Our customers' wafer-cleaning tools run on blends of two liquid chemicals, which are now poured by hand from bottles. We need a bulk chemical delivery system that takes both from 55 gallon drums, blends them and sends the batch to the tool.

1. About 20 systems a year. A premium product: safety comes before cost.
2. Hydrofluoric, hydrochloric and sulphuric acid, hydrogen peroxide, ammonia solution and water, at 15 to 60 °C. Blends that heat beyond that are excluded. No metal or grease may touch the liquid.
3. Batches up to 6 L, blended and delivered within 4 minutes against 1 bar. Each chemical within 2% of its set mass, down to 0.5 kg.
4. Two drums, each up to 590 mm across, 920 mm high and 400 kg, with 2 inch buttress bungs. The operator connects them with the enclosure shut, and can't connect the wrong chemical.
5. A 50 mL sample of either chemical, drawn at the front.
6. Spill containment of 110%: 230 L at each drum, and one batch where the blending is done.
7. A leak, lost exhaust, an open door or a stop button stops the chemical concerned. A broken line must not empty a drum.
8. At most 3.3 m of wall, 1.2 m from wall to foremost knob, 2.0 m high, and 350 kg dry with empty drums. Nothing tips when someone leans on it with 300 N at 1.4 m. M12 floor and M10 wall anchors are allowed.
9. Services: 120 V AC, 2 A at most; air at 6 bar and nitrogen through 1/4 inch quick couplers; exhaust of 110 m³/h for each enclosure, in 4 inch pipe (114.3 mm outside); scrubbed gas vent, G3/4; acid waste line in 63 mm pipe; G1 drains. The outlet is 1/2 inch flare tube inside 1 inch containment tube.
10. The maker is a plastics equipment firm with machining, forming, welding and assembly. It buys sheet metal, castings, mouldings, springs, printed parts and electronics from outside.

# The design

**What the chemicals and drums demand**

The acids and the ban on metal leave PTFE, PFA and FFKM seals for everything wetted. The casework meets only fumes and spills, so polypropylene will do there. The heaviest liquid is sulphuric acid at 1.84 kg/L. Lifting it 1.1 m from the foot of a drum to the top of its line takes 0.2 bar of suction.

**Three units side by side**

Both drums in one enclosure would let an acid leak meet ammonia or peroxide in the same sump. Each drum therefore gets its own cabinet, 1010 wide and 660 deep.

The pumps could stand above the drums. Under the 2.0 m limit, the 1782 high cabinets leave 218 mm. A pump with its vent valves takes 482, so it can't stand there, and every repair would be done above face height, over a drum. They go into a separate console, 812 wide and only 254 deep, filled nearly front to back by the 210 mm reservoir.

Leaning on this console makes 300 N × 1.4 m = 420 N·m, while its 80 kg or so resists with about 100 N·m. Two flat stainless ties, 40 × 6 and 650 long, run from the top deck to the wall. Between them they carry about 300 N. With the push at the console's left end, the nearer tie sees 300 × 730 / 210 = 1040 N, and it buckles only above 3 kN.

**Moving liquid with gas**

A centrifugal pump doesn't prime itself over a 1 m lift. A 100 mm bellows would flex 30 mm to move 0.24 L. Instead, vacuum fills a plain PFA chamber and nitrogen at up to 2.1 bar empties it. Bore 44 and level sensors 156 apart give 0.24 L a stroke, and in a pump's liquid only valve diaphragms move, by 2.5 mm.

Each pump has two chambers, one filling while the other empties. There is one pump for each drum and one for delivery. A 6 L batch needs about 25 strokes in and 25 out, so 4 minutes allow nearly 5 s a stroke.

The price is 24 pump valves. Together with two metering and two drum valves, all 28 use the same actuator. Air at 5.5 bar on a 36 mm piston with a 12 mm stem gives 498 N, against a spring of about 190 N shut and 255 N open. Without air all 28 close. A separate vent valve on each chamber works the other way: its spring opens it, so any stop lets the nitrogen out.

PTFE creeps under bolts. Each actuator's four M4 studs or screws therefore pass through the block into a coated steel plate, and disc springs hold 210 N on each. That is 840 N against the 498 N of air.

**Metering by weight**

Counting strokes resolves 0.24 L, far coarser than the 10 g allowed on a 0.5 kg dose. The reservoir stands on a 30 kg load cell. A 3 mm metering seat limits the flow to about 6 L/min, or 0.1 L/s, so a valve closing in 50 ms lets about 5 mL through.

Pipes mustn't carry any of the weight. Soft bellows close the gap at the nozzles, and the outlet and vent lines take long loops.

**Changing a drum behind a shut door**

Two oval glove ports, 130 × 250, sit in each cabinet's tinted PVC door. The coupling is about 570 mm from the farther port, within reach of an 800 mm glove.

Two pins on the coupling head enter holes in the drum's insert, at 90° and 225° for one chemical and 90° and 190° for the other. The pins are 17 long and the nut's thread 15, so on a wrong insert the nut stays 2 mm short of catching.

A full drum stands higher than the console's inlet and would siphon through a broken line. So a spring-shut valve sits at the top of each line, inside the cabinet, and a 1 inch jacket carries leaks to the console's tray.

**A sump for a whole drum**

Holding 230 L on the cabinet's 0.63 m² needs 370 mm of depth. That raises a 400 kg drum to about 0.4 m and the coupling to 1.4 m. With the deck at 76 mm and the sill at 130, the drum would go in more easily, but the sump would hold only about 46 L round it. So the cabinets stand 330 mm higher than that: with their gauges they reach 1.94 m, and the drum lifter has to clear a sill at 0.46 m. With 0.59 m² free between its ribs, and 1 L taken up by their braces, the sump holds 46 + 330 × 0.59 - 1 = 240 L to that sill, to be checked by filling it with water. The glove ports are at 1.46 m, so a movable step, not drawn yet, has to come with each system.

An always-open 63 mm overflow leads to the acid waste line. It starts to run 20 mm under the sill, and passes about 10 L/min before the sill runs over. Three ribs under the drum's foot carry its 3900 N straight to the floor, at 0.3 MPa. These 12 mm ribs stand 370 mm clear of the floor. Held only at top and bottom, and with a creep modulus of about 300 MPa, they could buckle at 0.26 MPa. Three strips, 12 × 30, therefore pass through them from side wall to side wall and brace them at half height, which quadruples that.

**Casework and machined blocks at 20 a year**

Moulds can't pay at this volume, and a steel frame would rust at the first scratch in its lining. Walls and decks are routed from 12 mm polypropylene and hot-gas welded to quarter-round posts bent from strip. Weld bevels take the bead, and shallow pockets locate the rails and pads. The hood is drawn hot over a tool, which asks for 3° of draft and generous radii.

Valve blocks are milled from solid PTFE, so every passage is a straight drilling from an outer face. Chambers are extruded PFA tube with turned ends. Under the seal groove 2.35 mm of wall remains, which sees 2.8 MPa at the 3 bar of the bursting disc. Steel plates are laser-cut.

**Bought parts**

Flare fittings, filter, ejector, vent and sample valves, load cell, sensors, gloves, hinges, switches, terminal, power supply and solenoid bank are bought. Solenoids of 0.5 W and LED lights keep the current low.

**Order of assembly**

The console's casework is welded first. The scale goes in through its doorway, then the two outer pumps, which slide aside, then the middle one. The metering block follows. The reservoir passes under it while the nozzles are out. Filter, trap, lines, controls and hood come next. The cabinets are welded up separately, set alongside, piped and given their drums before their doors are hung.

**Check against the brief**

- Materials: met. The coupling's metal spring core is sealed in PFA.
- Temperature: missed for strong ammonia solution and hydrochloric acid, which at 25% and 37% boil at about 38 and 48 °C even without suction. The buyer has to give each chemical's strength and highest temperature, and any that would boil under the pumps' suction must be cooled or diluted first. The creep of chambers and ribs at 60 °C has to be worked out.
- Batch size: met; the reservoir holds about 7 L. Time, delivery against 1 bar and 2% accuracy: to be tested. The scale is expected to drift about 1 g per kelvin. There is no stirrer, so how evenly the two chemicals blend is to be tested too.
- Drums: met at the largest size. The clear doorway is 759 × 1238, but a drum lifter is needed at the sill, and a noticeably lower drum needs a shorter dip tube.
- Wrong chemical: met only if the right insert was screwed into the drum. The chemical's supplier must therefore fit it at filling. Coupling through the gloves: to be tested.
- Sample: to be tested. Spouts 22 mm long would end 274 mm above the floor of the bottle's well, and splash. They are 150 long and end at 146, which leaves just room to lift a 90 mm bottle by 50 mm, over the small door's sill. Splashing still needs a look.
- Drum containment: met on paper only. The 240 L to the sill, less 20 mm × 0.35 m² = 7 L round the drum, leave 233 L below the overflow, against 230 L. Tolerances can use up these 3 L, so the filling has to confirm them, or overflow and sill must rise.
- Batch containment: met, about 12 L against 6.6 L.
- Stops: sensors, inputs and a relay are drawn; the board's wired logic isn't in the model yet, and is to be tested. An open cabinet shuts only its own drum's valve. Missed twice: a key can override the doors, and a cabinet leak only warns until it reaches 2 L. The override must go, and the lower sensor must stop the supply at 0.2 L.
- Broken line: beyond the valve, which shuts on any stop, to be tested. Missed for the short hose between drum and valve: if it comes off at the valve and hangs down, it can siphon part of the drum into the sump. The valve must sit on the coupling head, ahead of this hose, though that makes the head heavier. Its mounting, its air tube and its handling through the gloves have to be worked out.
- Width 2965, depth 1024, height 1940: met, against 3300, 1200 and 2000. Mass: estimated at 320 kg against 350 kg, too close for an estimate, so the parts' masses have to be added up before release; to be weighed.
- Leaning: to be tested at the console's left end, where one tie carries most. A cabinet without its drum weighs about 107 kg and resists with only 360 N·m of the 420. Its floor anchors are little help, as they sit only 25 mm in front of the lugs' rear edge, over which it tips. So two ties of the same flat bar, 244 long, run from ears behind each cabinet's roof to the wall. Even without the cabinet's weight, and with the push at one end, the nearer tie sees only 420 / 1.78 × 920 / 830 = 260 N. Pushed sideways, a cabinet resists with 530 N·m, and the console with 320 plus 170 N on its left floor anchor, at 0.61 m. The welds of the ears and lugs are to be tested.
- Current: met. The 60 W in use is 0.5 A, and about 1 A with a power factor of 0.6 and 85% efficiency, of the 2 A allowed.
- Service connections: met for those listed. Two more waste lines, from the reservoir and the sample basin, end in 1/2 inch flare fittings, so two adapters to the 63 mm waste line must come with each system; the model lacks them so far.
- Volume: the processes suit 20 a year. Cost: not costed.

Other weak spots: with a cabinet door open, 110 m³/h is only 0.03 m/s through the doorway, too little to catch fumes. Each cabinet door needs a lock that opens only once the drum is capped through the gloves and the cabinet flushed. How the lock is to sense the cap has to be worked out. Carry-over from both chemicals meets in one vacuum trap, and leaks from both drum lines in one tray. The trap's sensor stops all pumps at 2 mm of liquid, which on 72 cm² is about 15 mL, and the gas bay has no room for three traps. So there is one PTFE trap, drained before each restart. Whether the worst mixture in it stays harmless has to be worked out; if not, room for separate traps must be made. Each jacket needs its own catch pot with a leak sensor. Room for the pots among the pumps, and inputs for their sensors, have to be found. An outer pump comes out only after the middle one.

Needs are still missed, and the model that follows doesn't have their remedies: the valve on the coupling head, the door locks, the catch pots, and stops without an override or a wait for 2 L. I hold back its release until these, the trap, the mass and the use at up to 60 °C are settled.

design.py (build123d, millimetres) builds the pieces and their assembly, and ends with product, the parts list, where each made piece names the folder of its shop programs. Part 1 of 7:

FILE: design.py
"""Bulk chemical delivery system: a pump console and two exhausted drum cabinets of welded polypropylene."""
import math

from build123d import *


# ---- Threads: major diameter, pitch
M3, M4, M5, M6, M8, M12 = (3, 0.5), (4, 0.7), (5, 0.8), (6, 1), (8, 1.25), (12, 1.75)
M8_FINE, M12_FINE, M12_GLAND, M16_FINE, M20_FINE, M22_FINE = (8, 1), (12, 1), (12, 1.5), (16, 1.5), (20, 1.5), (22, 1.5)
M18_FINE, M25_FINE, M28_FINE, M32_FINE, M42_FINE = (18, 1), (25, 1.5), (28, 1.5), (32, 1.5), (42, 1.5)
G18, G14, G38, G34, G1 = (9.73, 0.907), (13.16, 1.337), (16.66, 1.337), (26.44, 1.814), (33.25, 2.309)  # ISO 228 pipe threads
PORT_CORD, PORT_GLAND = 1.5, (2.2, 1.15)  # each fitting seals on its port's face with an O-ring: cord; its recess, wide and deep
BUTTRESS = (64, 5)  # 2 inch drum bung
M72 = (72, 3)  # coupling nut
CLEAR = {3: 3.4, 4: 4.5, 5: 5.5, 6: 6.6, 8: 8.5}  # clearance holes
RELIEF = 2  # width of the undercut behind small threads

# ---- Casework. A panel is (from, to, from, to): across, then up or back
WALL = 12
THIN = 6  # control panel and hatch
CORNER = 38  # outside radius of the posts
SEAM = 2  # weld bevel round each wall
PLINTH = 64
DECK_Z = PLINTH + WALL
LUG, LUG_T, LUG_HOLE = 60, 40, 14  # lug for an M12 floor anchor
COLLAR_D, COLLAR_WALL, COLLAR_L = 114.3, 6, 110  # exhaust, 4 inch pipe
THROAT_D, COLLAR_TAP = 80, 32  # the exhaust switch taps the collar behind a throat, which drops 58 Pa at 110 cubic metres an hour with the doors open or shut
DRAIN_D, DRAIN_L, DRAIN_HOLE = 46, 30, 30
GUTTER = 30  # each floor falls to a gutter along the back wall, with the drain and the leak sensor in it
SUMP_FALL, TRAY_FALL = (25, 19, 13), (12, 9, 3)  # a floor's thickness at the front, beside the gutter and under it
EXHAUST_SWITCH_H = 36
VENT = (100, 8)  # air and drain slots
LET_IN, LET_IN_R, LET_IN_PLAY = 5, 6, 0.2  # rails, pads and the partition are located in pockets: depth, corner radius, play a side

# ---- Console
CON_W, CON_D = 812, 254
MID_Z, TOP_Z = 1066, 1390  # undersides of the upper decks
BAY_Z, HOOD_Z = MID_Z + WALL, TOP_Z + WALL
CON_IN = CON_D - WALL  # inner face of the back
CON_PLAN = (0, CON_W, 0, CON_D)
CON_PLINTH = (CORNER, CON_W - CORNER, 0, PLINTH)
CON_PLINTH_END = (CORNER, CON_D - CORNER, 0, PLINTH)
CON_FRONT = (CORNER, CON_W - CORNER, DECK_Z, MID_Z)
CON_SIDE = (CORNER, CON_D - CORNER, DECK_Z, MID_Z)
BAY_SIDE = (CORNER, CON_D - CORNER, BAY_Z, TOP_Z)
BAY_BACK = (CORNER, CON_W - CORNER, BAY_Z, TOP_Z)
MULLION, MULLION_R = (223, 278, BAY_Z, TOP_Z), 5
LINTEL = (CORNER, MULLION[0], 1360, TOP_Z)
CONTROL_PANEL = (MULLION[1], CON_W - CORNER, BAY_Z, TOP_Z)
PARTITION, PARTITION_X = (WALL, CON_IN, BAY_Z - LET_IN, TOP_Z), 257
HATCH_OPENING, HATCH_LAP = (280, 680, 1098, 1370), 18
CON_LUGS = (200, 700)
STAY_X, STAY_EAR, STAY_Y = (520, 730), (50, 65), CON_D + 40  # two wall ties on ears of the top deck keep the slim console upright
STAY_W, STAY_T, STAY_L, STAY_TAB, STAY_BEND, STAY_HOLE = 40, 6, 650, 60, 12, 11  # they reach past the ducts and lines to M10 wall anchors
TRAY_RIB = (WALL, CON_IN, 0, PLINTH)  # two carry the scale down to the floor, two brace the anchor lugs
TRAY_PLAN = (WALL, CON_W - WALL, WALL, CON_IN)
CON_DRAIN, CON_LEAK = (600, DECK_Z + TRAY_FALL[2] + DRAIN_HOLE / 2), (660, DECK_Z + TRAY_FALL[1])
CON_VENTS = [(250, 240 + 24 * k) for k in range(3)]  # as many as in the mid deck, so that the wet bay holds 50 Pa of suction
DECK_VENTS = [(x, 170) for x in (24, 218, 234)]
CELL_GLAND, DOOR_GLAND = (352, 226), (62, 114)  # leads out of the wet bay
LANE_GLANDS = [(285, 200), (330, 200), (615, 200), (707, 130)]  # pilot tubes
AIR_GLAND, NITROGEN_GLAND = (378, 200), (50, 159)  # for the 8 mm feed tubes
TOP_GLAND, TERMINAL_GLAND = (78, 160), (410, 165)
LOOM_GLAND = (165, 1365)  # in the partition
PAIR_GLAND = (150, 1190)  # in the partition, for the pilot tubes of the sample valves
REAR_X = 735
CORD_GLAND, TRAY_GLAND, LINK_GLAND = (REAR_X, 1130), (REAR_X - 20, 1270), (REAR_X + 15, 1330)  # mains, tray sensor, both cabinets

# ---- Drum cabinets, x from the middle of each
CAB_X = (1344, 2396)
SUMP_RISE = 330  # heights in the cabinets count from this level, and their sumps reach down from it to the floor
CAB_W, CAB_D, CAB_H = 1010, 660, 1452
CAB_LIP = 6  # the back stands above the roof
CAB_IN, CAB_FLAT, ROOF_Z = CAB_D - WALL, CAB_W / 2 - CORNER, CAB_H - WALL
CAB_PLAN = (-CAB_W / 2, CAB_W / 2, 0, CAB_IN)
SUMP_PLAN = (WALL - CAB_W / 2, CAB_W / 2 - WALL, WALL, CAB_IN)
CAB_PLINTH = (-CAB_FLAT, CAB_FLAT, -SUMP_RISE, PLINTH)
CAB_PLINTH_SIDE = (CORNER, CAB_IN, -SUMP_RISE, PLINTH)
CAB_FRONT = (-CAB_FLAT, CAB_FLAT, DECK_Z, ROOF_Z)
CAB_SIDE = (CORNER, CAB_IN, DECK_Z, ROOF_Z)
CAB_BACK = (-CAB_W / 2, CAB_W / 2, -SUMP_RISE, CAB_H + CAB_LIP)
DADO, DADO_W = 3, WALL + 0.4  # the ribs stand in grooves of the sump's floor
RIB, RIB_PITCH = (WALL, CAB_IN - GUTTER, SUMP_FALL[1] - DADO - SUMP_RISE, PLINTH), 160
BRACE_H, BRACE_Y = 30, (-200, 0, 200)  # strips through the ribs at half height keep them from buckling; y from the middle of a rib
RIB_X = [RIB_PITCH * k for k in range(-2, 3)]
GRATING = (RIB_X[0], RIB_X[-1], 70, 610)  # the middle of the deck lifts out, so that the sump can be wiped
DECK_HOLE, DECK_HOLES = 30, [(side * 410, y) for side in (-1, 1) for y in (340, 560)]
GRATING_HOLES = [(x + RIB_PITCH / 2, y) for x in RIB_X[:-1] for y in (230, 340, 450, 560)]
CAB_LUGS, CAB_STAYS = (-420, 300), (-415, 415)  # floor anchors, wall ties
CAB_COLLAR, CAB_DRAIN, CAB_JUNCTION = (-330, 1300), (-80, SUMP_FALL[2] + DRAIN_HOLE / 2 - SUMP_RISE), (-200, 1335)
OVERFLOW, OVERFLOW_D, OVERFLOW_WALL, OVERFLOW_L = (RIB_PITCH / 2, 139), 63, 3, 70  # always open to the plant's waste, from 20 mm under the sill: 10 L/min before that runs over
SOURCE_GLAND = (-240, 1130)  # pilot tube of the source valve
CAB_GLANDS = [(-215, 1425), (-185, 1425)]  # light, door switch
CAB_LEAKS = [(-240, SUMP_FALL[1] - SUMP_RISE), (-190, SUMP_FALL[0] - SUMP_RISE)]  # the lower warns at 0.2 L, the upper stops the supply at 2 L
CAB_VENTS = [(240, 240 + 24 * k) for k in range(5)]  # an exhaust of 110 cubic metres an hour holds 75 Pa across them
LIGHT_L, LIGHT_Z, LIGHT_PITCH = 500, 1410, 480

# ---- Doors
DOOR_T, DOOR_GAP, DOOR_R = 10, 2, 12
CON_OPENING = (139, 675, 144, 966)
CAB_OPENING = (-402.5, 402.5, 114, 1384)
DOOR_SWING = 170
STOP_LAP, STOP_STILE, STOP_SEAT = 16, 30, 26  # stop frame: inside the opening, the same at the catch, behind the wall
STOP_HEAD = 44  # behind the wall at the top
GASKET_W, GASKET_H, GASKET_IN = 5, 5, 6  # the shut door squeezes it by 30%
GASKET_SEAT, GASKET_GROOVE = 4.5, 1.5  # its groove: wide, deep
MAGNET_D, MAGNET_T, MAGNET_IN, MAGNET_END = 12, 4.5, 19, 150  # each pair meets in the plane of the wall's inner face
MAGNET_SCREW, MAGNET_PILOT, MAGNET_SINK = (3, 10), 2.4, 0.5  # self-cutting screw, its hole, its head under the magnet's face
REED_REACH = WALL - 1  # the door switch stands back from its magnet
HINGE_W, HINGE_H, HINGE_T, HINGE_HOLES = 46, 52, 5, (12.5, 14.5)
CON_HINGE_PITCH, CAB_HINGE_PITCH = 311, 541
CON_PULL, CAB_PULL, SMALL_PULL = (197, 555, 110), (293, 751, 132), (57, 1229, 84)  # x, z, screw pitch
SMALL_DOOR = (CORNER + DOOR_GAP, MULLION[0] - 3, BAY_Z + 0.8, LINTEL[2] - 1)
PIVOT, PIVOT_D, PIVOT_SEAT, PIVOT_IN = (SMALL_DOOR[1] - DOOR_T / 2, DOOR_T / 2), 4, 3.9, 10
PIVOT_L = 50  # the upper pin passes through top deck and lintel
SMALL_SWING = 115
SMALL_STOP = (SMALL_DOOR[0], PIVOT[0] - DOOR_T, BAY_Z, BAY_Z + 26)  # a sill behind the door
SMALL_MAGNET, SMALL_SWITCH = ((x, sum(SMALL_STOP[2:]) / 2) for x in (125, 52))  # far apart, so that the catch can't hold the reed shut

# ---- Glove ports
PORT_X, PORT_Z = 156, 1125
PORT_RUN = 120  # straight part of the oval
PORT_BORE, PORT_RING, PORT_CIRCLE = 130, 184, 157
RING_T, PORT_GASKET_T = 5, 2
PORT_FLANGE, PORT_DEPTH, PORT_COLLAR = 14, 40, 142
PORT_INSERT, PORT_INSERT_HOLE = (6, 8), 10  # blind, so that no screw hole passes the gaskets
PORT_GROOVE = (28, 5, 2)  # from the door, wide, deep
CUFF_T, CUFF_BEAD = 2, 5  # of the glove
CUFF_BORE, CUFF_LIP, CUFF_RING_T = 146.4, 3, 12  # the clamp squeezes the bead by 16% into its groove, and its lip hooks behind the bead
CUFF_EARS, CUFF_SLIT, CUFF_SCREW = (40, 24), 8, (PORT_RUN + PORT_RING) / 2 + 7
GLOVE_SKEW = 27  # the limp sleeve lies toward the bung
GLOVE_FOLDS, GLOVE_PITCH, GLOVE_FOLD = 22, 4.5, 27  # its accordion: flanks, their pitch and depth; pulled out, the glove is 800 long

# ---- Roof gauge
BOX_X, BOX_Y = -311, 446
BOX_W, BOX_D, BOX_H, BOX_R, BOX_T = 168, 114, 158, 20, 10
BOX_END = (BOX_T - BOX_W / 2, BOX_W / 2 - BOX_T, 0, BOX_H - BOX_T)
DIAL_Z, DIAL_BEZEL, DIAL_FACE, DIAL_BODY, DIAL_RIM = 73, 136, 112, 118, 6
WINDOW_W, WINDOW_T, WINDOW_SCREWS = 152, 3, (134, 130)
SENSE_X, SENSE_Y, SENSE_TUBE, SENSE_HOLE = -436, 464, (6, 1, 20), 6.5  # tube: across, wall, bend
TAP_X, TAP_Z, TAP_RISE = -466, 1390, 20  # the sensing tube ends at a tap in the back

# ---- Hood; places on its front are x and the height above the top deck
HOOD_INSET, HOOD_H, HOOD_T, HOOD_DRAFT, HOOD_R, HOOD_EDGE = 3, 183, 4, 3, 42, 22
HOOD_TRIM = 0.3  # the rim is routed upright
PILLAR_D, PILLAR_H, PILLAR_THREAD = 14, HOOD_H - HOOD_T, 14
PILLARS = [(x, y) for x in (40, 356, CON_W - 40) for y in (40, CON_D - 40)]
GAUGE_X, GAUGE_H, KNOB_H = (327, 401), 101, 42
DISPLAY, DISPLAY_BEVEL = (456, 710, 25, 137), 3
SCREEN, KEYPAD = (463, 611, 35, 127), (622, 700, 33, 130)
KEY_PITCH, KEY = 18, 13
REGULATOR_BACK, REGULATOR_PORTS = 42, [(-11, -8, 8), (11, -8, 8), (0, 10, 4)]  # in, out, gauge: x, y, tube
CLEAT, CLEAT_X, CLEAT_PITCH = (-9, 9, -50, 50), 144, 76

# ---- Controls
STOP_X, LAMP_X = 376, (498, 589, 680)
STOP_Z, LAMP_Z, SWITCH_Z = 1286, 1281, 1177
STOP_BOX, STOP_BASE, STOP_H, STOP_TALL, STOP_TRAVEL = 66, 26, 46, 80, 5
STOP_SCREWS = [(-20, 24), (20, -24)]
SWITCH_OFF = -45  # the selectors and the key point this way
PANEL_HOLE = 22.3  # IEC 60947 panel devices
PANEL_RECESS = 44  # the panel is thinned from behind for the devices' nuts
COUPLER_Z = (1240, 1176)  # air, nitrogen
COUPLER_THREAD, COUPLER_NUT = WALL + 6, (17, 4)  # lock nut inside the wall: flats, high
TOWER_X, TOWER_Z = -33, 1385  # pole, top of its bracket
TOWER_D, TOWER_POLE, TOWER_BASE, TOWER_LENS = 40, 243, 36, 34
TOWER_SCREWS, TOWER_CABLE, TOWER_PLUG = [(-14, -22), (14, -22)], -22, 14

# ---- Diaphragm valve, heights from the face of its block
VALVE_W, VALVE_R, VALVE_SCREWS, VALVE_STROKE = 44, 5, 34, 2.5
VALVE_FOOT = -2.5  # floor of the recess that the cylinder stands in
SCREW_SPRING, NUT_PLATE_T = (8, 4.2, 4), 6  # each stud passes through the PTFE into a steel plate, and its nut bears on disc springs with 210 N
WEB_T, WEB_SLOPE, WEB_ROOT = 0.5, 23, 1  # the diaphragm's web: thickness, the cone that rises from the poppet, radius at both roots
FOLD_D, FOLD_R = 27, 5  # the cone runs into a fold with its wet crown at 0, which gives as the cone flattens
TONGUE, TONGUE_Z, TONGUE_TIGHT, TONGUE_LEAD = (35, 39), (-5, 1), 0.1, 0.4  # the rim is pressed into a groove of the block
TONGUE_SQUEEZE = 0.2  # by the cylinder's shoulder
HUB_D, HUB_TOP, STUD_TIP, STEM_THREAD = 12, TONGUE_Z[1], 13, 14
CAVITY_D, CAVITY_Z, SEAT_D, SEAT_Z, SEAT_BORE = 32, -9.5, 13, -7.5, 9
SIDE_PORT, SIDE_OFFSET = 8, 11.5
CYLINDER_H, CYLINDER_BORE, STEM_D, PILOT_Z, PILOT_L = 28, 36, 12, 15, 16.7
TEE_BRANCH = (5.5, 18)  # on the pilot fitting of a pressure valve: height, reach
WEEP_D, WEEP_Z = 2, 2.5
PISTON_T, PISTON_RING, STEM_RING_Z, GUIDE, INDICATOR_D = 8, (32, 2), 6.5, (4, 12), 8
PISTON_TOP = CYLINDER_H - VALVE_STROKE
CAP_H, CAP_POCKET, CAP_FLANGE, CAP_BOSS = 22, 19, 9, 34
VALVE_NUT_Z = CYLINDER_H + CAP_FLANGE + SCREW_SPRING[2]
VALVE_STUD, VALVE_STUD_TOP, VALVE_SCREW = 140, 50.5, 100  # studs on the engines, screws on the thinner blocks
VALVE_SPRING = dict(wire=3, outer=24, active_coils=3, free_length=29, fitted_length=CAP_POCKET + VALVE_STROKE)  # 190 N shut, against 105 N of the liquid
GROOVE_W, GROOVE_GAP, LEAD_IN = 2.65, 1.65, 1.5  # for O-rings of 2 mm cord
PILOT_BAR, PUMP_BAR, VACUUM_BAR = 5.5, 2.1, 0.75

# ---- Pump engines
ENGINES, ENGINE_PITCH = ("delivery", "drum 2", "drum 1"), 196
ENGINE_X = [413 + ENGINE_PITCH * k for k in (-1, 0, 1)]
BLOCK_W, BLOCK_H, BLOCK_T = 120, 112, 72
COLUMN_X, ROW_NEAR, ROW_FAR = 30, 36, 86  # valves, from the chamber face
GALLERY_D, GALLERY_DEPTH, PORT_THREAD = 10, 21, 12
INLET_GALLERY = BLOCK_W / 2 + COLUMN_X + GALLERY_D / 2  # blind, just past the second valve
BLOCK_NUT_PLATE = (-54, 54, -ROW_FAR - 24, 24 - ROW_NEAR)
CHAMBER_D, CHAMBER_BORE, CHAMBER_FREE, CHAMBER_SOCKET, CHAMBER_SPIGOT = 52, 44, 200, 12, 14
ENGINE_Z, LEVEL_SPAN = 722, 156
LIQUID_Z, GAS_Z = ENGINE_Z - CHAMBER_FREE / 2, ENGINE_Z + CHAMBER_FREE / 2
ROD_L, ROD_THREAD, ROD_DEPTHS = 446, 20, (9, 63)  # two tie rods take the chambers' thrust of 900 N; depths from the valve face
ROD_WASHER, ROD_NUT = (18, 6.4, 1.6), (10, 5.2, 1.8)  # ISO 7093 and ISO 7040: the nuts are only snug on the PTFE, so they lock themselves
EARS, EAR_SCREWS = (164, 156), (142, 124)
LANE_X, LANE_Y = [ENGINE_X[0] + ENGINE_PITCH * (k - 0.5) for k in range(4)], 112  # the pilot tubes drop here
RAIL, RAIL_T, RAIL_Z = (LANE_X[0] - 16, LANE_X[3] + 16, -20, 20), 20, [ENGINE_Z + side * EAR_SCREWS[1] / 2 for side in (-1, 1)]
TIE_D, TIE_L, TIE_EYE, TIE_STUD, TIE_RELIEF = 20, CON_IN - RAIL_T - LANE_Y - 7, 4, 24, 3
TIE_EYE_Z = TIE_L - 5
PLATE_Y = CON_IN - RAIL_T - WALL
BLOCK_Y = PLATE_Y - BLOCK_T
GALLERY_Y, CHAMBER_Y = BLOCK_Y + GALLERY_DEPTH, BLOCK_Y + BLOCK_T / 2

# ---- Dump valve on each chamber, heights from the top of the gas block. The pressure valve's pilot air shuts it and its spring opens it
DUMP_W, DUMP_H, DUMP_BORE, DUMP_PISTON = 26, 58, 6, 20
DUMP_SEAT, DUMP_STROKE, DUMP_STEM = 27, 7, (8, 16)  # stem: across, long
DUMP_DISC, DUMP_OUTLET, DUMP_PILOT = (17, 18), (31, 17), (48, 26)  # ports at the right, rear and front: height, reach
DUMP_TUBE, DUMP_NUT, DUMP_TUBE_L = 8, 18, 66  # the tube slides back through its gland, so that the valve can be unscrewed
DUMP_Z = GAS_Z + BLOCK_H + DUMP_OUTLET[0]
DUMP_GLANDS = [(x + side * COLUMN_X, DUMP_Z) for x in ENGINE_X for side in (-1, 1)]
DUCT, DUCT_T, DUCT_RIM = (DUMP_GLANDS[0][0] - 25, DUMP_GLANDS[-1][0] + 25, DUMP_Z - 22, DUMP_Z + 22), 40, 8  # behind the back wall; it leads the spent gas to the plant's scrubbed vent

# ---- Lines: 1/2 inch PFA tube in flare fittings
TUBE_D, TUBE_WALL, TUBE_BEND = 12.7, 1.6, 40
HAIRPIN_D, HAIRPIN_NUT, HAIRPIN_LEG = 9.5, 20, 16  # 3/8 inch tube between the gas blocks; both legs plug in the same way
JACKET_D, JACKET_BEND, JACKET_SEAT = 25.4, 60, 16  # 1 inch containment tube
FLARE_NUT, FLARE_GRIP, FLARE_BORE = 24, 14, 8
UNION_SEAT, ELBOW = 16, 18  # from the port's face to the tube's end; to the elbow's axis, and on to the tube's end
ELBOW_X = BLOCK_W / 2 + ELBOW
INLET_Z, OUTLET_Z = LIQUID_Z - ROW_FAR, LIQUID_Z - ROW_NEAR
PRESSURE_Z, VACUUM_Z = GAS_Z + ROW_NEAR, GAS_Z + ROW_FAR
RISER_X = ENGINE_X[0] - ELBOW_X  # trap above, filter below
ENTRY_X = (ENGINE_X[2] + ELBOW_X, ENGINE_X[1] + ELBOW_X)
LINE_OFF, LINE_FALL, LINE_BESIDE = 95, 0.25, (65, 30)  # the drum lines follow the walls: distance from the backs, fall along them, distance from the first cabinet's side
LINE_X, LINE_Y, LINE_ENTRY_Y = [CAB_X[0] - CAB_W / 2 - off for off in LINE_BESIDE], CAB_D + LINE_OFF, CON_D + LINE_OFF
NEAR_KNEE = (450, 640)  # y and z where the near line turns in under the far one
CAB_HANGERS, CON_HANGER = [(0, 880), (1, 880), (1, 1450), (1, 2000)], 600  # line and x; x
FILTER_D, FILTER_L, FILTER_Z, FILTER_NECK, DELIVERY_Z = 68, 150, 320, 22, 220
FILTER_SCREWS, OUTLET_CHECK = [(-22, 62), (22, 62)], 34  # the filter's bracket comes off; length of the outlet's check valve
OUTLET_SHELL, OUTLET_WEEP = (42, 34), (2.5, 10.5)  # containment round the outlet: outside, inside; its drains: across, radius

# ---- Metering block, reservoir and scale
METER_X, METER_Z = ENGINE_X[1] + ENGINE_PITCH / 2 - ELBOW_X, 471
METER_W, METER_T, METER_UP, METER_DOWN = ENGINE_PITCH - 2 * ELBOW, 54, 25, 35
METER_SCREWS, METER_ORIFICE = [(-66, 17), (66, 17)], 3  # the seat's bore holds the flow to 6 L/min
NOZZLE_BORE, NOZZLE_D, NOZZLE_L, NOZZLE_COLLAR, LID_HOLE = 8, 12, 12, 4, 18
BELLOWS_D, BELLOWS_WALL, BELLOWS_FOLDS, BELLOWS_PITCH, BELLOWS_CREST = (20, 54), 0.3, 4, 4.5, 2.5  # wide, flat leaves: 0.05 N/mm
METER_PAD, METER_PAD_T = (-METER_W / 2, METER_W / 2, METER_UP - 30, METER_UP), CON_IN - BLOCK_Y - METER_T - NUT_PLATE_T
TANK_Y, TANK_D, TANK_WALL, TANK_H, TANK_BASE, TANK_LID = 133, 210, 4, 224, 36, 12
TANK_FLAT, TANK_FLAT_H, TANK_PORT, TANK_RECESS, TANK_WELL, TANK_WELL_Z = 101, 32, 17, 4, 14, 11
CELL_L, CELL_W, CELL_H, CELL_X, CELL_Y = 130, 30, 22, 53, 7.5
PEDESTAL, PEDESTAL_H, CELL_GAP, CELL_PAD = (-CELL_L / 2, CELL_L / 2, -CELL_W, CELL_W), 12, 3, 24
SCALE_BASE_T, SCALE_SCREWS, OVERLOAD_GAP = 10, [(0, -21), (0, 21)], 0.5  # a full reservoir of sulphuric acid takes up 0.22 of the gap
PLATFORM_D, PLATFORM_T, PLATFORM_SINK = 150, 10, 13.6
CELL_Z = DECK_Z + PEDESTAL_H + SCALE_BASE_T + CELL_GAP
PLATFORM_Z = CELL_Z + CELL_H + CELL_GAP + PLATFORM_T
TANK_Z = PLATFORM_Z - TANK_RECESS
TANK_TOP = TANK_Z + TANK_BASE + TANK_H + TANK_LID
TANK_VENT, TANK_SWITCH = (58, -65), (METER_X, 383)  # port in the lid; the high-level switch looks through the back wall, and trips at 7 L
VENT_BOW = (740, 168)  # the reservoir's vent line swings out so far, to keep its stiffness off the scale
WASTE_PORTS = [(620, TANK_TOP + ELBOW), (70, DELIVERY_Z)]  # in the back wall: the reservoir's vent and overflow, the basin's drain

# ---- Vacuum trap
TRAP_D, TRAP_H, TRAP_LID, TRAP_BORE, TRAP_SCREWS, TRAP_PORT = 140, 38, 12, 100, 88, 34
TRAP_FLOOR, TRAP_PIPE, TRAP_PIPE_H, TRAP_RING, TRAP_GROOVE = 8, 28, 32, 108, 2.3
TRAP_SKIRT, TRAP_PROBE = (46, 40, 12), TRAP_H - TRAP_FLOOR - 2  # baffle under the lid: outside, inside, deep; the sensor's reach under the lid
TRAP_DRAIN, TRAP_DRAIN_Z, TRAP_FLAT = 6, TRAP_FLOOR + 3, 66
COCK_W, COCK_L, COCK_PLUG, COCK_AT, COCK_OUTLET, COCK_BORE = 18, 40, 10, 22, 34, 4
EJECTOR_L = 170  # its tail pipe ends inside the exhaust collar
EJECTOR_Z, EJECTOR_Y, EJECTOR_INLET = 20, -15, 28  # its air inlet: height, place along the jet, mouth
EJECTOR_GLAND = (GALLERY_Y - TRAP_PORT + EJECTOR_Y, BAY_Z + TRAP_H + TRAP_LID + EJECTOR_Z)  # in the partition, in line with the inlet
CON_COLLAR = (RISER_X, 1160)

# ---- Sample spouts behind the small door: drum 1, drum 2
SPOUT_D, SPOUT_L, SPOUT_PITCH, SPOUT_Y = 16, 150, 84, 57  # long, against splashes, and drilled from both ends; a 90 mm bottle still lifts out over the door's sill
SPOUTS = [((sum(SMALL_DOOR[:2]) + side * SPOUT_PITCH) / 2, SPOUT_Y) for side in (-1, 1)]
SAMPLER_W, SAMPLER_H, SAMPLER_AXIS, SAMPLER_SEAT = 30, 40, -18, 19  # the air-operated sample valves hang from the top deck
SAMPLER_SCREWS, SAMPLER_THREAD = [(-10, 0), (10, 0)], 10
SAMPLER_STEM, SAMPLER_STROKE, SAMPLER_PISTON, SAMPLER_PILOT = (6, -4, 16), 7, 16, (32, 28)  # stem: across, from, to; pilot port: y, x of its mouth
BASIN, BASIN_H, BASIN_R, BASIN_RIM, BASIN_DEPTH = (60, 200, SPOUT_Y - 30, SPOUT_Y + 30), 40, 12, 4, 12  # let into the mid deck under the spouts
BOTTLE_WELL, BASIN_CHANNEL = (40, 24), 16  # a 60 mL bottle stands under each spout: across, deep
SAMPLE_ORIFICE = 0.8  # at the engine, so that a sample runs at 7 mL a second
SAMPLE_D, SAMPLE_BORE, SAMPLE_NUT = 6, 4, 16  # PFA tube and its flare nut
SAMPLE_GLANDS, SAMPLE_SADDLES = [(32, 98), (32, 74)], (180, 290, 400, 590)  # in and under the mid deck
SAMPLE_Y = GALLERY_Y + 22  # each tube climbs beside its engine and round the upper tie post
SAMPLE_RISER = [(ENGINE_PITCH / 2 + TIE_D, VACUUM_Z), (ENGINE_PITCH / 2 + TIE_D, RAIL_Z[1]), (ENGINE_PITCH / 2, ENGINE_Z)]

# ---- Drum and its coupling; heights of the coupling from the top of the bung
DRUM_D, DRUM_H, DRUM_Y, DRUM_FOOT, DRUM_HOOPS = 580, 918, 345, 60, (327, 655)
DRUM_WALL, DRUM_HEAD, BUNG_H, BUNG_R, BUNG_ANGLE = 4, 890, 914, 190, 45
DIP_D, DIP_SEAT, DIP_WALL, DIP_TOP, DIP_L = 16, 16.2, 3, 16, 914  # the tube is through its O-ring before it lifts the poppet, which never comes down to that ring
DIP_NOSE = (14.4, 2.5)  # its lead-in: across at the tip, long
INSERT_H, INSERT_FLANGE, INSERT_BORE, INSERT_FLOOR = 26, 6, 48, -6
BUNG_RELIEF, NUT_RELIEF, INSERT_FLATS = (-8.5, -2.5), (INSERT_FLANGE, 11), 80
HEAD_D, HEAD_COLLAR, HEAD_NECK, HEAD_SEAT, HEAD_TOP, HEAD_CAP, HEAD_BORE = 68, 37, 52, 30, 90, 20, 24
HEAD_TIP, HEAD_RINGS, NIPPLE_RING = -2, (6, 18), 3
CAP_THREAD, CAP_RING, CAP_SPIGOT, CAP_FLATS = 11, 19, 22, 55  # the cap screws into the body: depths of its thread, O-ring and end; spanner size
VENT_RECESS = (41, 2)  # under the cap, so that the vent meets the breather at any angle
VENT_D, VENT_R, KEY_R, KEY_CODES = 4.2, 18, 29, [(90, 225), (90, 190)]  # each chemical has its own angles of the key pins
KEY_D, KEY_L = 6, 17  # longer than the nut's thread, which can't catch until the pins are in
KEY_STUD, KEY_EYE = 10, 2
NUT_D, NUT_Z, NUT_TURNS, NUT_PLAY, NUT_FLUTES = 90, NUT_RELIEF[1], 5, 3, (100, 10, 16)  # flutes: circle, count, across
POPPET_LIFT, POPPET_TOP, POPPET_FLOOR, POPPET_WINDOW, POPPET_WINDOW_Z = 8, HEAD_SEAT + 15, HEAD_SEAT + 6, 5.5, HEAD_SEAT + 3
HEAD_SPRING = dict(wire=2.4, outer=20, active_coils=4, free_length=40, fitted_length=HEAD_TOP - CAP_SPIGOT - POPPET_TOP)  # 16 N shut, 30 N coupled
SPRING_JACKET = 0.5  # of seamless PFA round its core, welded shut at both ends
WHIP_L, WHIP_X, WHIP_Z = 560, -150, DECK_Z + BUNG_H + HEAD_TOP + HEAD_CAP + ELBOW
HOLSTER_D, HOLSTER_H, HOLSTER_REACH, HOLSTER_Y = 104, 50, 55, 380  # parks the head on the left wall while the drum is changed

# ---- Source valve at the top of each drum's line: shut at rest, so that the line can't siphon the drum
SOURCE_W, SOURCE_SCREWS, SOURCE_PAD_T = 80, [(-31, 17), (31, 17)], 30
SOURCE_PAD = (-SOURCE_W / 2, SOURCE_W / 2, *METER_PAD[2:])
SOURCE_Y, SOURCE_Z = CAB_IN - SOURCE_PAD_T - NUT_PLATE_T - METER_T, WHIP_Z + ELBOW + METER_DOWN

# ---- Electrical chassis; places on it are seen from the hatch, from the middle of its foot
CHASSIS_X, CHASSIS_Y = 480, 92
CHASSIS_W, CHASSIS_H, CHASSIS_FOOT, CHASSIS_T = 380, 262, 34, 2
CHASSIS_FEET, CHASSIS_HEAD = [(-170, 22), (170, 22)], (-5, 250)
CHASSIS_CLEAT = (CHASSIS_HEAD[0] - 20, CHASSIS_HEAD[0] + 20, CHASSIS_HEAD[1] - 12, TOP_Z - BAY_Z)  # hangs from the top deck
DIN_AT, DIN_L, DIN_PITCH = (-92, 195), 186, 172
BOARD_AT, BOARD, BOARD_T, STANDOFF = (98, 195), (170, 116), 2, 10
BOARD_SCREWS = [(x, y) for x in (-80, 11, 80) for y in (-53, 53)]
PUMP_STATIONS = [[f"{engine} {chamber} {duty}" for duty in pair] for engine in ENGINES for chamber in "AB" for pair in (("inlet", "vacuum"), ("outlet", "pressure"))]
STATIONS = [["drum 1 sample", "drum 2 sample"], ["ejector"], *PUMP_STATIONS[:6], ["drum 2 metering"], ["drum 1 metering"], *PUMP_STATIONS[6:], ["drum 1 source", "drum 2 source"]]
SOLENOIDS = {valve: f"SOL{n}" for n, valve in enumerate(sum(STATIONS, []), 1)}
BANK_AT, BANK, BANK_HOLES, STATION_PITCH = (0, 50), (286, 56), (270, 40), 13
BANK_T, BANK_INLET = 26, (120, -14)
BANK_SOCKET = (79, 36)
EARTH_STUDS = [(-172, 115), (-130, 105)]  # cord, power supply
EARTH_NUT_T, EARTH_RING_T, EARTH_WASHER_T = 3.2, 1, 0.5  # on each stud: nut, ring terminal, toothed washer, nut
RAIL_FACE, RAIL_TERMINALS = 5.5, (-78, -72.6, 57, 62.4)  # live, neutral, +24 V, 0 V
BREAKER_AT, SUPPLY_AT, RELAY_AT = -50, -6, 32
BREAKER = dict(width=35.6, height=85, depth=68, nose=45, shoulder=44, poles=2, pitch=17.8)
SUPPLY = dict(width=40, height=125, depth=113, nose=110, shoulder=100, poles=3, pitch=7.5)
RELAY = dict(width=22.5, height=100, depth=115, nose=80, shoulder=95, poles=4, pitch=5)
RAIL_TERMINAL = dict(width=5.2, height=47.7, depth=42, nose=33.4, shoulder=31.5, poles=1, pitch=0)
END_STOP, END_STOPS = dict(width=5.2, height=45, depth=28, nose=30, shoulder=20, poles=0), (-83.4, 51.6, 67.8)  # keep the terminals from sliding

# ---- Sockets of the controller board: place on the board, and the net of each pin
SOCKETS = {
    "J1": ((-76, 6), ["+24V", "GND"]),
    "J2": ((-76, -16), ["+24V_RELAY", "GND", "+24V_RELAY", "+24V_STOP"]),
    "J3": ((BANK_AT[0] + BANK_SOCKET[0] - BOARD_AT[0], -49), [*SOLENOIDS.values(), *["+24V_SAFE"] * 3]),
    **{f"J{3 + n}": ((x, -49), ["+24V_FIELD", "GND", *[f"LEVEL{n}{port}" for port in "1234"]]) for n, x in enumerate((64, -53, -68), 1)},
    "J7": ((28, -49), ["+5V", "GND", "CELL_P", "CELL_N", "GND"]),
    "J8": ((60, 49), ["+24V_PANEL", "TOWER_GREEN", "TOWER_AMBER", "TOWER_RED", "+24V_FIELD", "GND", "TRAP", "+24V_FIELD", "DOOR", "+24V_FIELD", "SMALL_DOOR", ""]),
    "J9": ((28, 49), [net for name in ("LAMP", "SWITCH") for n in "123" for net in ("+24V_PANEL", name + n)]),
    "J10": ((-12, 49), ["+24V_PANEL", "GND", "RS232_TX", "RS232_RX"]),
    "J11": ((-29, 49), ["+24V_FIELD", "GND", "TRAY", "+24V_FIELD", "GND", "TANK", "+24V_FIELD", "EXHAUST"]),
    **{f"J{11 + n}": ((x, 49), ["+24V_FIELD", "GND", f"LIGHT{n}", f"DOOR{n}", f"LEAK{n}", f"FLOOD{n}", f"EXHAUST{n}", ""]) for n, x in enumerate((-48, -66), 1)},
}

# ---- Wiring
JUNCTION_W, JUNCTION_H, JUNCTION_PITCH, JUNCTION_TRUNK = 20, 24, 15, 16
ENGINE_PORTS, CAB_PORTS = 4, 6  # sockets of a junction box; their signals follow plus and minus on the trunk's pins, in turn
ENGINE_JUNCTION = EAR_SCREWS[0] / 2  # on the right ear of each engine's plate
SADDLE_L, SADDLE_H, SADDLE_EYE = 36, 10, 10
LEAD_D, TRUNK_D, CORD_D, SLACK = 4, 6, 8, 4
LINK_Z, LEAK_X, PANEL_LOOM_Z = 1195 + SUMP_RISE, -100, (LAMP_Z + SWITCH_Z) / 2

# ---- Air and sample tubes: places and cut lengths
BREAKOUT, GATHER = 40, (185, BAY_Z + 70)  # a tube leaves its bundle so far above its valve; y and z where the bundles begin
BANK_TAIL, VALVE_TAIL, DUMP_PILOT_L = 85, 58, 190
LANE_LOOP, LANE_DROP = (155, 155, 125, 185), (255, 180, 215, 150)  # above and below each gland
INLET_L, HOOD_LOOP, GAUGE_TUBE_L = (210, 280), (390, 450), 160  # air, nitrogen: below the top deck, and above it with enough to lift the hood off
SAMPLE_L = [(315, 195, 570), (395, 200, 565)]  # each sample tube: valve to gland, gland to saddle, saddle to engine

UP, DOWN = (Align.CENTER, Align.CENTER, Align.MIN), (Align.CENTER, Align.CENTER, Align.MAX)


# ======== Places

def front(x, z, y=0):
    """A place whose z axis looks to the front; rear, left and right likewise. Its y axis is up."""
    return Plane((x, y, z), (1, 0, 0), (0, -1, 0)).location


def rear(x, z, y):
    return Plane((x, y, z), (-1, 0, 0), (0, 1, 0)).location


def left(y, z, x):
    return Plane((x, y, z), (0, -1, 0), (-1, 0, 0)).location


def right(y, z, x):
    return Plane((x, y, z), (0, 1, 0), (1, 0, 0)).location


def under(x, y, z):
    """A place whose z axis is turned over."""
    return Pos(x, y, z) * Rot(0, 180, 0)


def mid(panel):
    return (panel[0] + panel[1]) / 2, (panel[2] + panel[3]) / 2


def span(panel):
    return panel[1] - panel[0], panel[3] - panel[2]


def grown(panel, by):
    return panel[0] - by, panel[1] + by, panel[2] - by, panel[3] + by


def corners(across, up, at=(0, 0)):
    return [(at[0] + i * across / 2, at[1] + j * up / 2) for i in (-1, 1) for j in (-1, 1)]


def polar(radius, angle):
    return radius * math.cos(math.radians(angle)), radius * math.sin(math.radians(angle))


def pull_screws(pull):
    return [(pull[0], pull[1] + side * pull[2] / 2) for side in (-1, 1)]


def junction_length(ports):
    return (ports + 2) * JUNCTION_PITCH


def junction_sockets(ports):
    return [(0, (n - (ports - 1) / 2) * JUNCTION_PITCH) for n in range(ports)]


def junction_screws(ports):
    return [(0, side * (junction_length(ports) / 2 - 10)) for side in (-1, 1)]


def valve_screws(seats):
    return [screw for seat in seats for screw in corners(VALVE_SCREWS, VALVE_SCREWS, seat)]


class Doorway:
    """What a door, its wall and its stop frame share. side is -1 for hinges at the left, 1 at the right."""

    def __init__(self, opening, side, hinge_pitch, pull):
        x0, x1, z0, z1 = self.opening = opening
        (x, z), half = mid(opening), span(opening)[0] / 2
        self.side, self.pull = side, pull
        self.leaf = grown(opening, -DOOR_GAP)
        self.axis = x + side * (half - DOOR_GAP / 2)
        self.hinges = [(self.axis, z + k * hinge_pitch) for k in (-1, 0, 1)]
        self.wall_screws, self.leaf_screws = ([(self.axis + way * HINGE_HOLES[0], h + k * HINGE_HOLES[1]) for _, h in self.hinges for k in (-1, 1)] for way in (side, -side))
        catch = x - side * (half - MAGNET_IN)
        self.magnets, self.switch = [(catch, z0 + MAGNET_END), (catch, z1 - MAGNET_END)], (catch, z1 - MAGNET_END / 3)
        self.frame = (x0 - STOP_SEAT, x1 + STOP_SEAT, z0 - STOP_SEAT, z1 + STOP_HEAD)
        laps = (STOP_STILE, STOP_LAP)[::side]
        self.clear = (x0 + laps[0], x1 - laps[1], z0 + STOP_LAP, z1 - STOP_LAP)


CON_DOOR = Doorway(CON_OPENING, 1, CON_HINGE_PITCH, CON_PULL)
CAB_DOOR = Doorway(CAB_OPENING, -1, CAB_HINGE_PITCH, CAB_PULL)
PORT_SCREWS = [(x, end * (y + PORT_RUN / 2)) for end in (-1, 1) for x, y in (polar(PORT_CIRCLE / 2, a) for a in range(0, 181, 45))] + [(-PORT_CIRCLE / 2, 0), (PORT_CIRCLE / 2, 0)]
HATCH = grown(HATCH_OPENING, HATCH_LAP)
HATCH_SCREWS = [(x, z) for x0, x1, z0, z1 in [grown(HATCH_OPENING, HATCH_LAP / 2)] for x in (x0, (x0 + x1) / 2, x1) for z in (z0, z1)]
LIGHT_SCREWS = [(side * LIGHT_PITCH / 2, LIGHT_Z) for side in (-1, 1)]
DIN_SCREWS = [(DIN_AT[0] + side * DIN_PITCH / 2, DIN_AT[1]) for side in (-1, 1)]
STANDOFFS = [(BOARD_AT[0] + x, BOARD_AT[1] + y) for x, y in BOARD_SCREWS]
ENGINE_GLANDS = [(x + ENGINE_JUNCTION, CELL_GLAND[1]) for x in ENGINE_X]
BUNDLE_HOLES = [polar(6.5, angle) for angle in (240, 0, 120)]  # in the top deck's gland: air inlet, nitrogen inlet, nitrogen feed
BLOCK_SEATS = [(side * COLUMN_X, -row) for side in (-1, 1) for row in (ROW_NEAR, ROW_FAR)]
METER_SEATS = [(side * COLUMN_X, 0) for side in (-1, 1)]
HOOD_FRONT = Pos(-CON_W / 2, HOOD_INSET - CON_D / 2, 0) * Rot(90 - HOOD_DRAFT, 0, 0)  # in the hood's own frame
EXHAUST_TAP = rear(0, COLLAR_TAP, COLLAR_D / 2)  # on top of the collar, where it stays dry
CUFF_BOLT = right(CUFF_SCREW, CUFF_RING_T / 2, CUFF_EARS[0] / 2)
KEYS = [(c, r, 1, 1) for c in range(4) for r in range(5) if (c, r) not in ((0, 0), (1, 0), (3, 0), (3, 1))] + [(0.5, 0, 2, 1), (3, 0.5, 1, 2)]  # column, row, wide, high

# Corner points of each line, from the bottom of one fitting's socket to the next
VACUUM_RISER = [(RISER_X, GALLERY_Y, VACUUM_Z + ELBOW), (RISER_X, GALLERY_Y, BAY_Z - UNION_SEAT)]
METER_LINE = [(-ELBOW_X, GALLERY_Y, METER_Z + ELBOW), (-ELBOW_X, GALLERY_Y, OUTLET_Z - ELBOW)]
FILTER_LINE = [(RISER_X, GALLERY_Y, FILTER_Z + FILTER_L + FILTER_NECK), (RISER_X, GALLERY_Y, OUTLET_Z - ELBOW)]
OUTLET_LINE = [(RISER_X, GALLERY_Y, FILTER_Z - FILTER_NECK), (RISER_X, GALLERY_Y, DELIVERY_Z), (RISER_X, CON_IN - UNION_SEAT, DELIVERY_Z)]
VENT_LINE = [(x, y, WASTE_PORTS[0][1]) for x, y in ((METER_X + TANK_VENT[0] + ELBOW, TANK_Y + TANK_VENT[1]), (VENT_BOW[0], TANK_Y + TANK_VENT[1]), VENT_BOW,
                                                    (WASTE_PORTS[0][0], VENT_BOW[1]), (WASTE_PORTS[0][0], CON_IN - UNION_SEAT))]
WASTE_LINE = [(*mid(BASIN), BAY_Z - BASIN_H - UNION_SEAT), (*mid(BASIN), 980), (WASTE_PORTS[1][0], SPOUT_Y, 920),
              *[(WASTE_PORTS[1][0], y, WASTE_PORTS[1][1]) for y in (SPOUT_Y, CON_IN - UNION_SEAT)]]
SLACK_X, SLACK_Y, SLACK_Z = 100, 110, 250  # the loop's two long, level legs keep the line's stiffness off the scale
SLACK_LOOP = [(METER_X - TANK_FLAT - UNION_SEAT, TANK_Y, TANK_Z + TANK_PORT), (SLACK_X, TANK_Y, TANK_Z + TANK_PORT), (SLACK_X, SLACK_Y, SLACK_Z),
              (ENGINE_X[0] + ELBOW_X, GALLERY_Y, SLACK_Z), (ENGINE_X[0] + ELBOW_X, GALLERY_Y, INLET_Z - ELBOW)]
SENSE_LINE = [(BOX_X - DIAL_BODY / 2 + 8, SENSE_Y, CAB_H + DIAL_Z), (SENSE_X, SENSE_Y, CAB_H + DIAL_Z), (TAP_X, CAB_D + TAP_RISE, CAB_H + 14), (TAP_X, CAB_D + TAP_RISE, TAP_Z + 8)]


def line_height(k, x):
    """Of drum k's line, behind the cabinets."""
    return SUMP_RISE + WHIP_Z - LINE_FALL * (CAB_X[k] + WHIP_X - x)


def entry_height(x):
    """Of the far line, behind the console."""
    return INLET_Z + LINE_FALL * (x - ENTRY_X[1])


def drum_line(k, cabinet_y, console_y):
    """Out of cabinet k's back, round the first cabinet's corner, and falling all the way to the console."""
    x = CAB_X[k] + WHIP_X
    knee = (LINE_ENTRY_Y, entry_height(LINE_X[k])) if k else NEAR_KNEE
    return [(x, cabinet_y, line_height(k, x)), (x, LINE_Y, line_height(k, x)), (LINE_X[k], LINE_Y, line_height(k, LINE_X[k])), (LINE_X[k], *knee),
            (ENTRY_X[k], LINE_ENTRY_Y, INLET_Z), (ENTRY_X[k], console_y, INLET_Z)]


DRUM_LINES = [drum_line(k, SOURCE_Y + BLOCK_T / 2 + ELBOW, GALLERY_Y + ELBOW) for k in (0, 1)]
JACKETS = [drum_line(k, CAB_D + JACKET_SEAT, CON_D + JACKET_SEAT) for k in (0, 1)]
HAIRPIN_BEND = ENGINE_PITCH / 2 - ELBOW_X


# ======== Features, each added to the part being built

def top_edges(part):
    return part.faces().sort_by(Axis.Z)[-1].outer_wire().edges()


def board(panel, thickness=WALL, radius=0):
    """A centred plate under z = 0. Gives its face, on which places count as on the machine."""
    with BuildSketch() as outline:
        RectangleRounded(*span(panel), radius) if radius else Rectangle(*span(panel))
    extrude(outline.sketch, amount=-thickness)
    return Pos(*mid(panel)).inverse()


def wall(part, panel, thickness=WALL):
    """A board with a weld bevel round its outer face."""
    face = board(panel, thickness)
    chamfer(top_edges(part), SEAM)
    return face


def window(face, opening, radius, depth=WALL):
    with BuildSketch(face * Pos(*mid(opening))) as outline:
        RectangleRounded(*span(opening), radius)
    extrude(outline.sketch, amount=-depth, mode=Mode.SUBTRACT)

def pocket(face, foot):
    """Locates a rail or pad with round corners for welding."""
    window(face, grown(foot, LET_IN_PLAY), LET_IN_R + LET_IN_PLAY, LET_IN)


def housing(place, length):
    """A stopped groove along x that locates the edge of a board for welding."""
    with BuildSketch(place) as outline:
        SlotCenterToCenter(length, DADO_W)
    extrude(outline.sketch, amount=-LET_IN, mode=Mode.SUBTRACT)


def magnet_seat(pole):
    """Recess and pilot hole for a screwed-on magnet, whose face lies in pole."""
    bore(MAGNET_D + 0.2, -MAGNET_T, 0, pole)
    bore(MAGNET_PILOT, -MAGNET_SINK - MAGNET_SCREW[1] - 0.5, 0, pole)


def slots(face, places, angle=0):
    with BuildSketch(face) as outline:
        with Locations(*places):
            SlotOverall(*VENT, rotation=angle)
    extrude(outline.sketch, amount=-WALL, mode=Mode.SUBTRACT)


def drill(face, places, d, depth=WALL):
    with Locations(*[face * Pos(*place) for place in places]):
        Cylinder(d / 2, depth, align=DOWN, mode=Mode.SUBTRACT)


def core(thread):
    """The stock drill for a thread's core hole."""
    d = thread[0] - thread[1]
    return round(d, 1) if d < 13 else round(2 * d) / 2


def tap(face, places, thread, depth):
    """Blind threads, with the core hole two pitches deeper or a little more."""
    drill(face, places, thread[0], depth)
    drill(face, places, core(thread), depth + math.ceil(2 * thread[1]))


def turned(outline, at=Location(), mode=Mode.ADD):
    """A closed outline of (diameter, z), revolved about the z axis of at."""
    with BuildSketch(at * Plane.XZ.location) as section:
        with BuildLine():
            Polyline(*[(d / 2, z) for d, z in outline], close=True)
        make_face()
    revolve(section.sketch, Axis(at), mode=mode)


def barrel(d, z0, z1, at=Location(), mode=Mode.ADD):
    with Locations(at * Pos(0, 0, z0)):
        Cylinder(d / 2, z1 - z0, align=UP, mode=mode)


def bore(d, z0, z1, at=Location()):
    barrel(d, z0, z1, at, Mode.SUBTRACT)


def groove(d0, d1, z, width, at=Location()):
    turned([(d0, z - width / 2), (d1, z - width / 2), (d1, z + width / 2), (d0, z + width / 2)], at, Mode.SUBTRACT)


def lead_in(d, depth, at):
    """A cone of 30 degrees at the mouth of a bore that a seal is pushed into. The mouth looks along the z axis of at."""
    turned([(0, 0), (d + 2 * depth * math.tan(math.radians(30)), 0), (d, -depth), (0, -depth)], at, Mode.SUBTRACT)


def relief(thread, z0, z1):
    """The undercut in which an outside thread ends."""
    groove(round(thread[0] - 1.4 * thread[1], 1), thread[0] + 1, (z0 + z1) / 2, z1 - z0)


def hexagon(flats, z0, z1, at=Location(), mode=Mode.ADD):
    with BuildSketch(at * Pos(0, 0, z0)) as outline:
        RegularPolygon(flats / 2, 6, major_radius=False)
    extrude(outline.sketch, amount=z1 - z0, mode=mode)


def block(across, up, z0, z1, at=(0, 0), radius=0, mode=Mode.ADD):
    with BuildSketch(Pos(*at, z0)) as outline:
        RectangleRounded(across, up, radius) if radius else Rectangle(across, up)
    extrude(outline.sketch, amount=z1 - z0, mode=mode)


def oval(width, z0, z1, at=Location(), mode=Mode.ADD):
    """The upright oval of a glove port."""
    with BuildSketch(at * Pos(0, 0, z0)) as outline:
        SlotCenterToCenter(PORT_RUN, width, rotation=90)
    extrude(outline.sketch, amount=z1 - z0, mode=mode)


def flutes(circle, count, d, z0, z1):
    with Locations((0, 0, z0)):
        with PolarLocations(circle / 2, count):
            Cylinder(d / 2, z1 - z0, align=UP, mode=Mode.SUBTRACT)


def ticks(radius, count, start, sweep_angle, size):
    """A dial's scale, engraved in the face at z = 0."""
    with PolarLocations(radius, count, start, sweep_angle, endpoint=True):
        Box(*size, 0.6, mode=Mode.SUBTRACT)


def flare_end(seat, at=Location(), tube=TUBE_D, nut=FLARE_NUT):
    """The union nut of a flare fitting; the tube ends at seat. The flare itself isn't drawn"""
    mouth = seat + FLARE_GRIP
    turned([(0, seat - 4), (nut, seat - 4), (nut, mouth - 3), (nut - 6, mouth), (0, mouth)], at)
    bore(tube, seat, mouth, at)


def push_in(tube, z0, z1, at=Location()):
    """A push-in socket for an air tube, with its mouth at z1."""
    barrel(tube + 4, z0, z1, at)
    bore(tube, z1 - 12, z1, at)


# ======== Shapes that several pieces share

def post(length):
    with BuildPart() as part:
        with BuildSketch():
            Circle(CORNER)
            Circle(CORNER - WALL, mode=Mode.SUBTRACT)
            Rectangle(CORNER, CORNER, align=(Align.MAX, Align.MAX), mode=Mode.INTERSECT)
        extrude(amount=length)
    return part.part


def plain_wall(panel):
    with BuildPart() as part:
        wall(part, panel)
    return part.part


def falling_floor(plan, fall, rounded):
    """It stands on z = 0 and falls to its gutter. rounded: 0 for the front corners, -1 for the rear ones"""
    with BuildPart() as part:
        (across, deep), (front_t, back_t, gutter_t) = span(plan), fall
        with BuildSketch(Plane.YZ):
            Polygon((-deep / 2, 0), (deep / 2, 0), (deep / 2, gutter_t), (deep / 2 - GUTTER, gutter_t), (deep / 2 - GUTTER, back_t), (-deep / 2, front_t), align=None)
        extrude(amount=across / 2, both=True)
        uprights = part.edges().filter_by(Axis.Z).group_by(Axis.Y)
        fillet([edge for row in rounded for edge in uprights[row]], CORNER - WALL)
    return part.part


def sleeve(outside, inside, length):
    with BuildPart() as part:
        barrel(outside, 0, length)
        bore(inside, 0, length)
    return part.part


def coil(spring):
    return sleeve(spring["outer"], spring["outer"] - 2 * spring["wire"], spring["fitted_length"])


def line(points, d=TUBE_D, thickness=TUBE_WALL, radius=TUBE_BEND):
    """A tube through corner points, with its origin at the first."""
    way = [Vector(point) - Vector(points[0]) for point in points]
    with BuildPart() as part:
        with BuildLine():
            FilletPolyline(*way, radius=radius) if len(way) > 2 else Line(*way)
        with BuildSketch(Plane((0, 0, 0), z_dir=way[1])):
            Circle(d / 2)
            Circle(d / 2 - thickness, mode=Mode.SUBTRACT)
        sweep()
    return part.part


def door_wall(panel, door):
    with BuildPart() as part:
        face = wall(part, panel)
        window(face, door.opening, DOOR_R)
        drill(face, door.wall_screws, M4[0])
    return part.part


def door_leaf(door, ports=()):
    with BuildPart() as part:
        face = board(door.leaf, DOOR_T, DOOR_R - DOOR_GAP)
        drill(face, door.leaf_screws, M4[0])
        drill(face, pull_screws(door.pull), CLEAR[6])
        for place in (*door.magnets, door.switch):
            magnet_seat(face * under(*place, -WALL))
        for port in ports:
            oval(PORT_BORE, -DOOR_T, 0, face * Pos(*port), Mode.SUBTRACT)
            drill(face * Pos(*port), PORT_SCREWS, CLEAR[5])
    return part.part


def door_stop(door, screws=()):
    """The frame behind an opening, with the gasket's groove, two catch magnets and the door switch"""
    with BuildPart() as part:
        face = board(door.frame)
        window(face, door.clear, DOOR_R)
        with BuildSketch(face * Pos(*mid(door.opening))):
            add(gasket_outline(door, GASKET_SEAT))
        extrude(amount=-GASKET_GROOVE, mode=Mode.SUBTRACT)
        for place in door.magnets:
            magnet_seat(face * Pos(*place))
        drill(face, [door.switch], M8_FINE[0])
        if screws:
            drill(face, screws, M4[0])
    return part.part


def gasket_outline(door, width):
    with BuildSketch() as ring:
        for edge, mode in ((width / 2, Mode.ADD), (-width / 2, Mode.SUBTRACT)):
            RectangleRounded(*span(grown(door.opening, edge - GASKET_IN)), DOOR_R + edge, mode=mode)
    return ring.sketch


def door_gasket(door):
    with BuildPart() as part:
        extrude(gasket_outline(door, GASKET_W), amount=GASKET_H)
    return part.part


# ======== Casework of all three units

def make_plinth_post():
    return post(PLINTH)


def make_anchor_lug():
    with BuildPart() as part:
        block(LUG, LUG, -LUG_T, 0)
        fillet(part.edges().filter_by(Axis.Z).group_by(Axis.Y)[-1], 12)
        drill(Location(), [(0, 5)], LUG_HOLE, LUG_T)
    return part.part
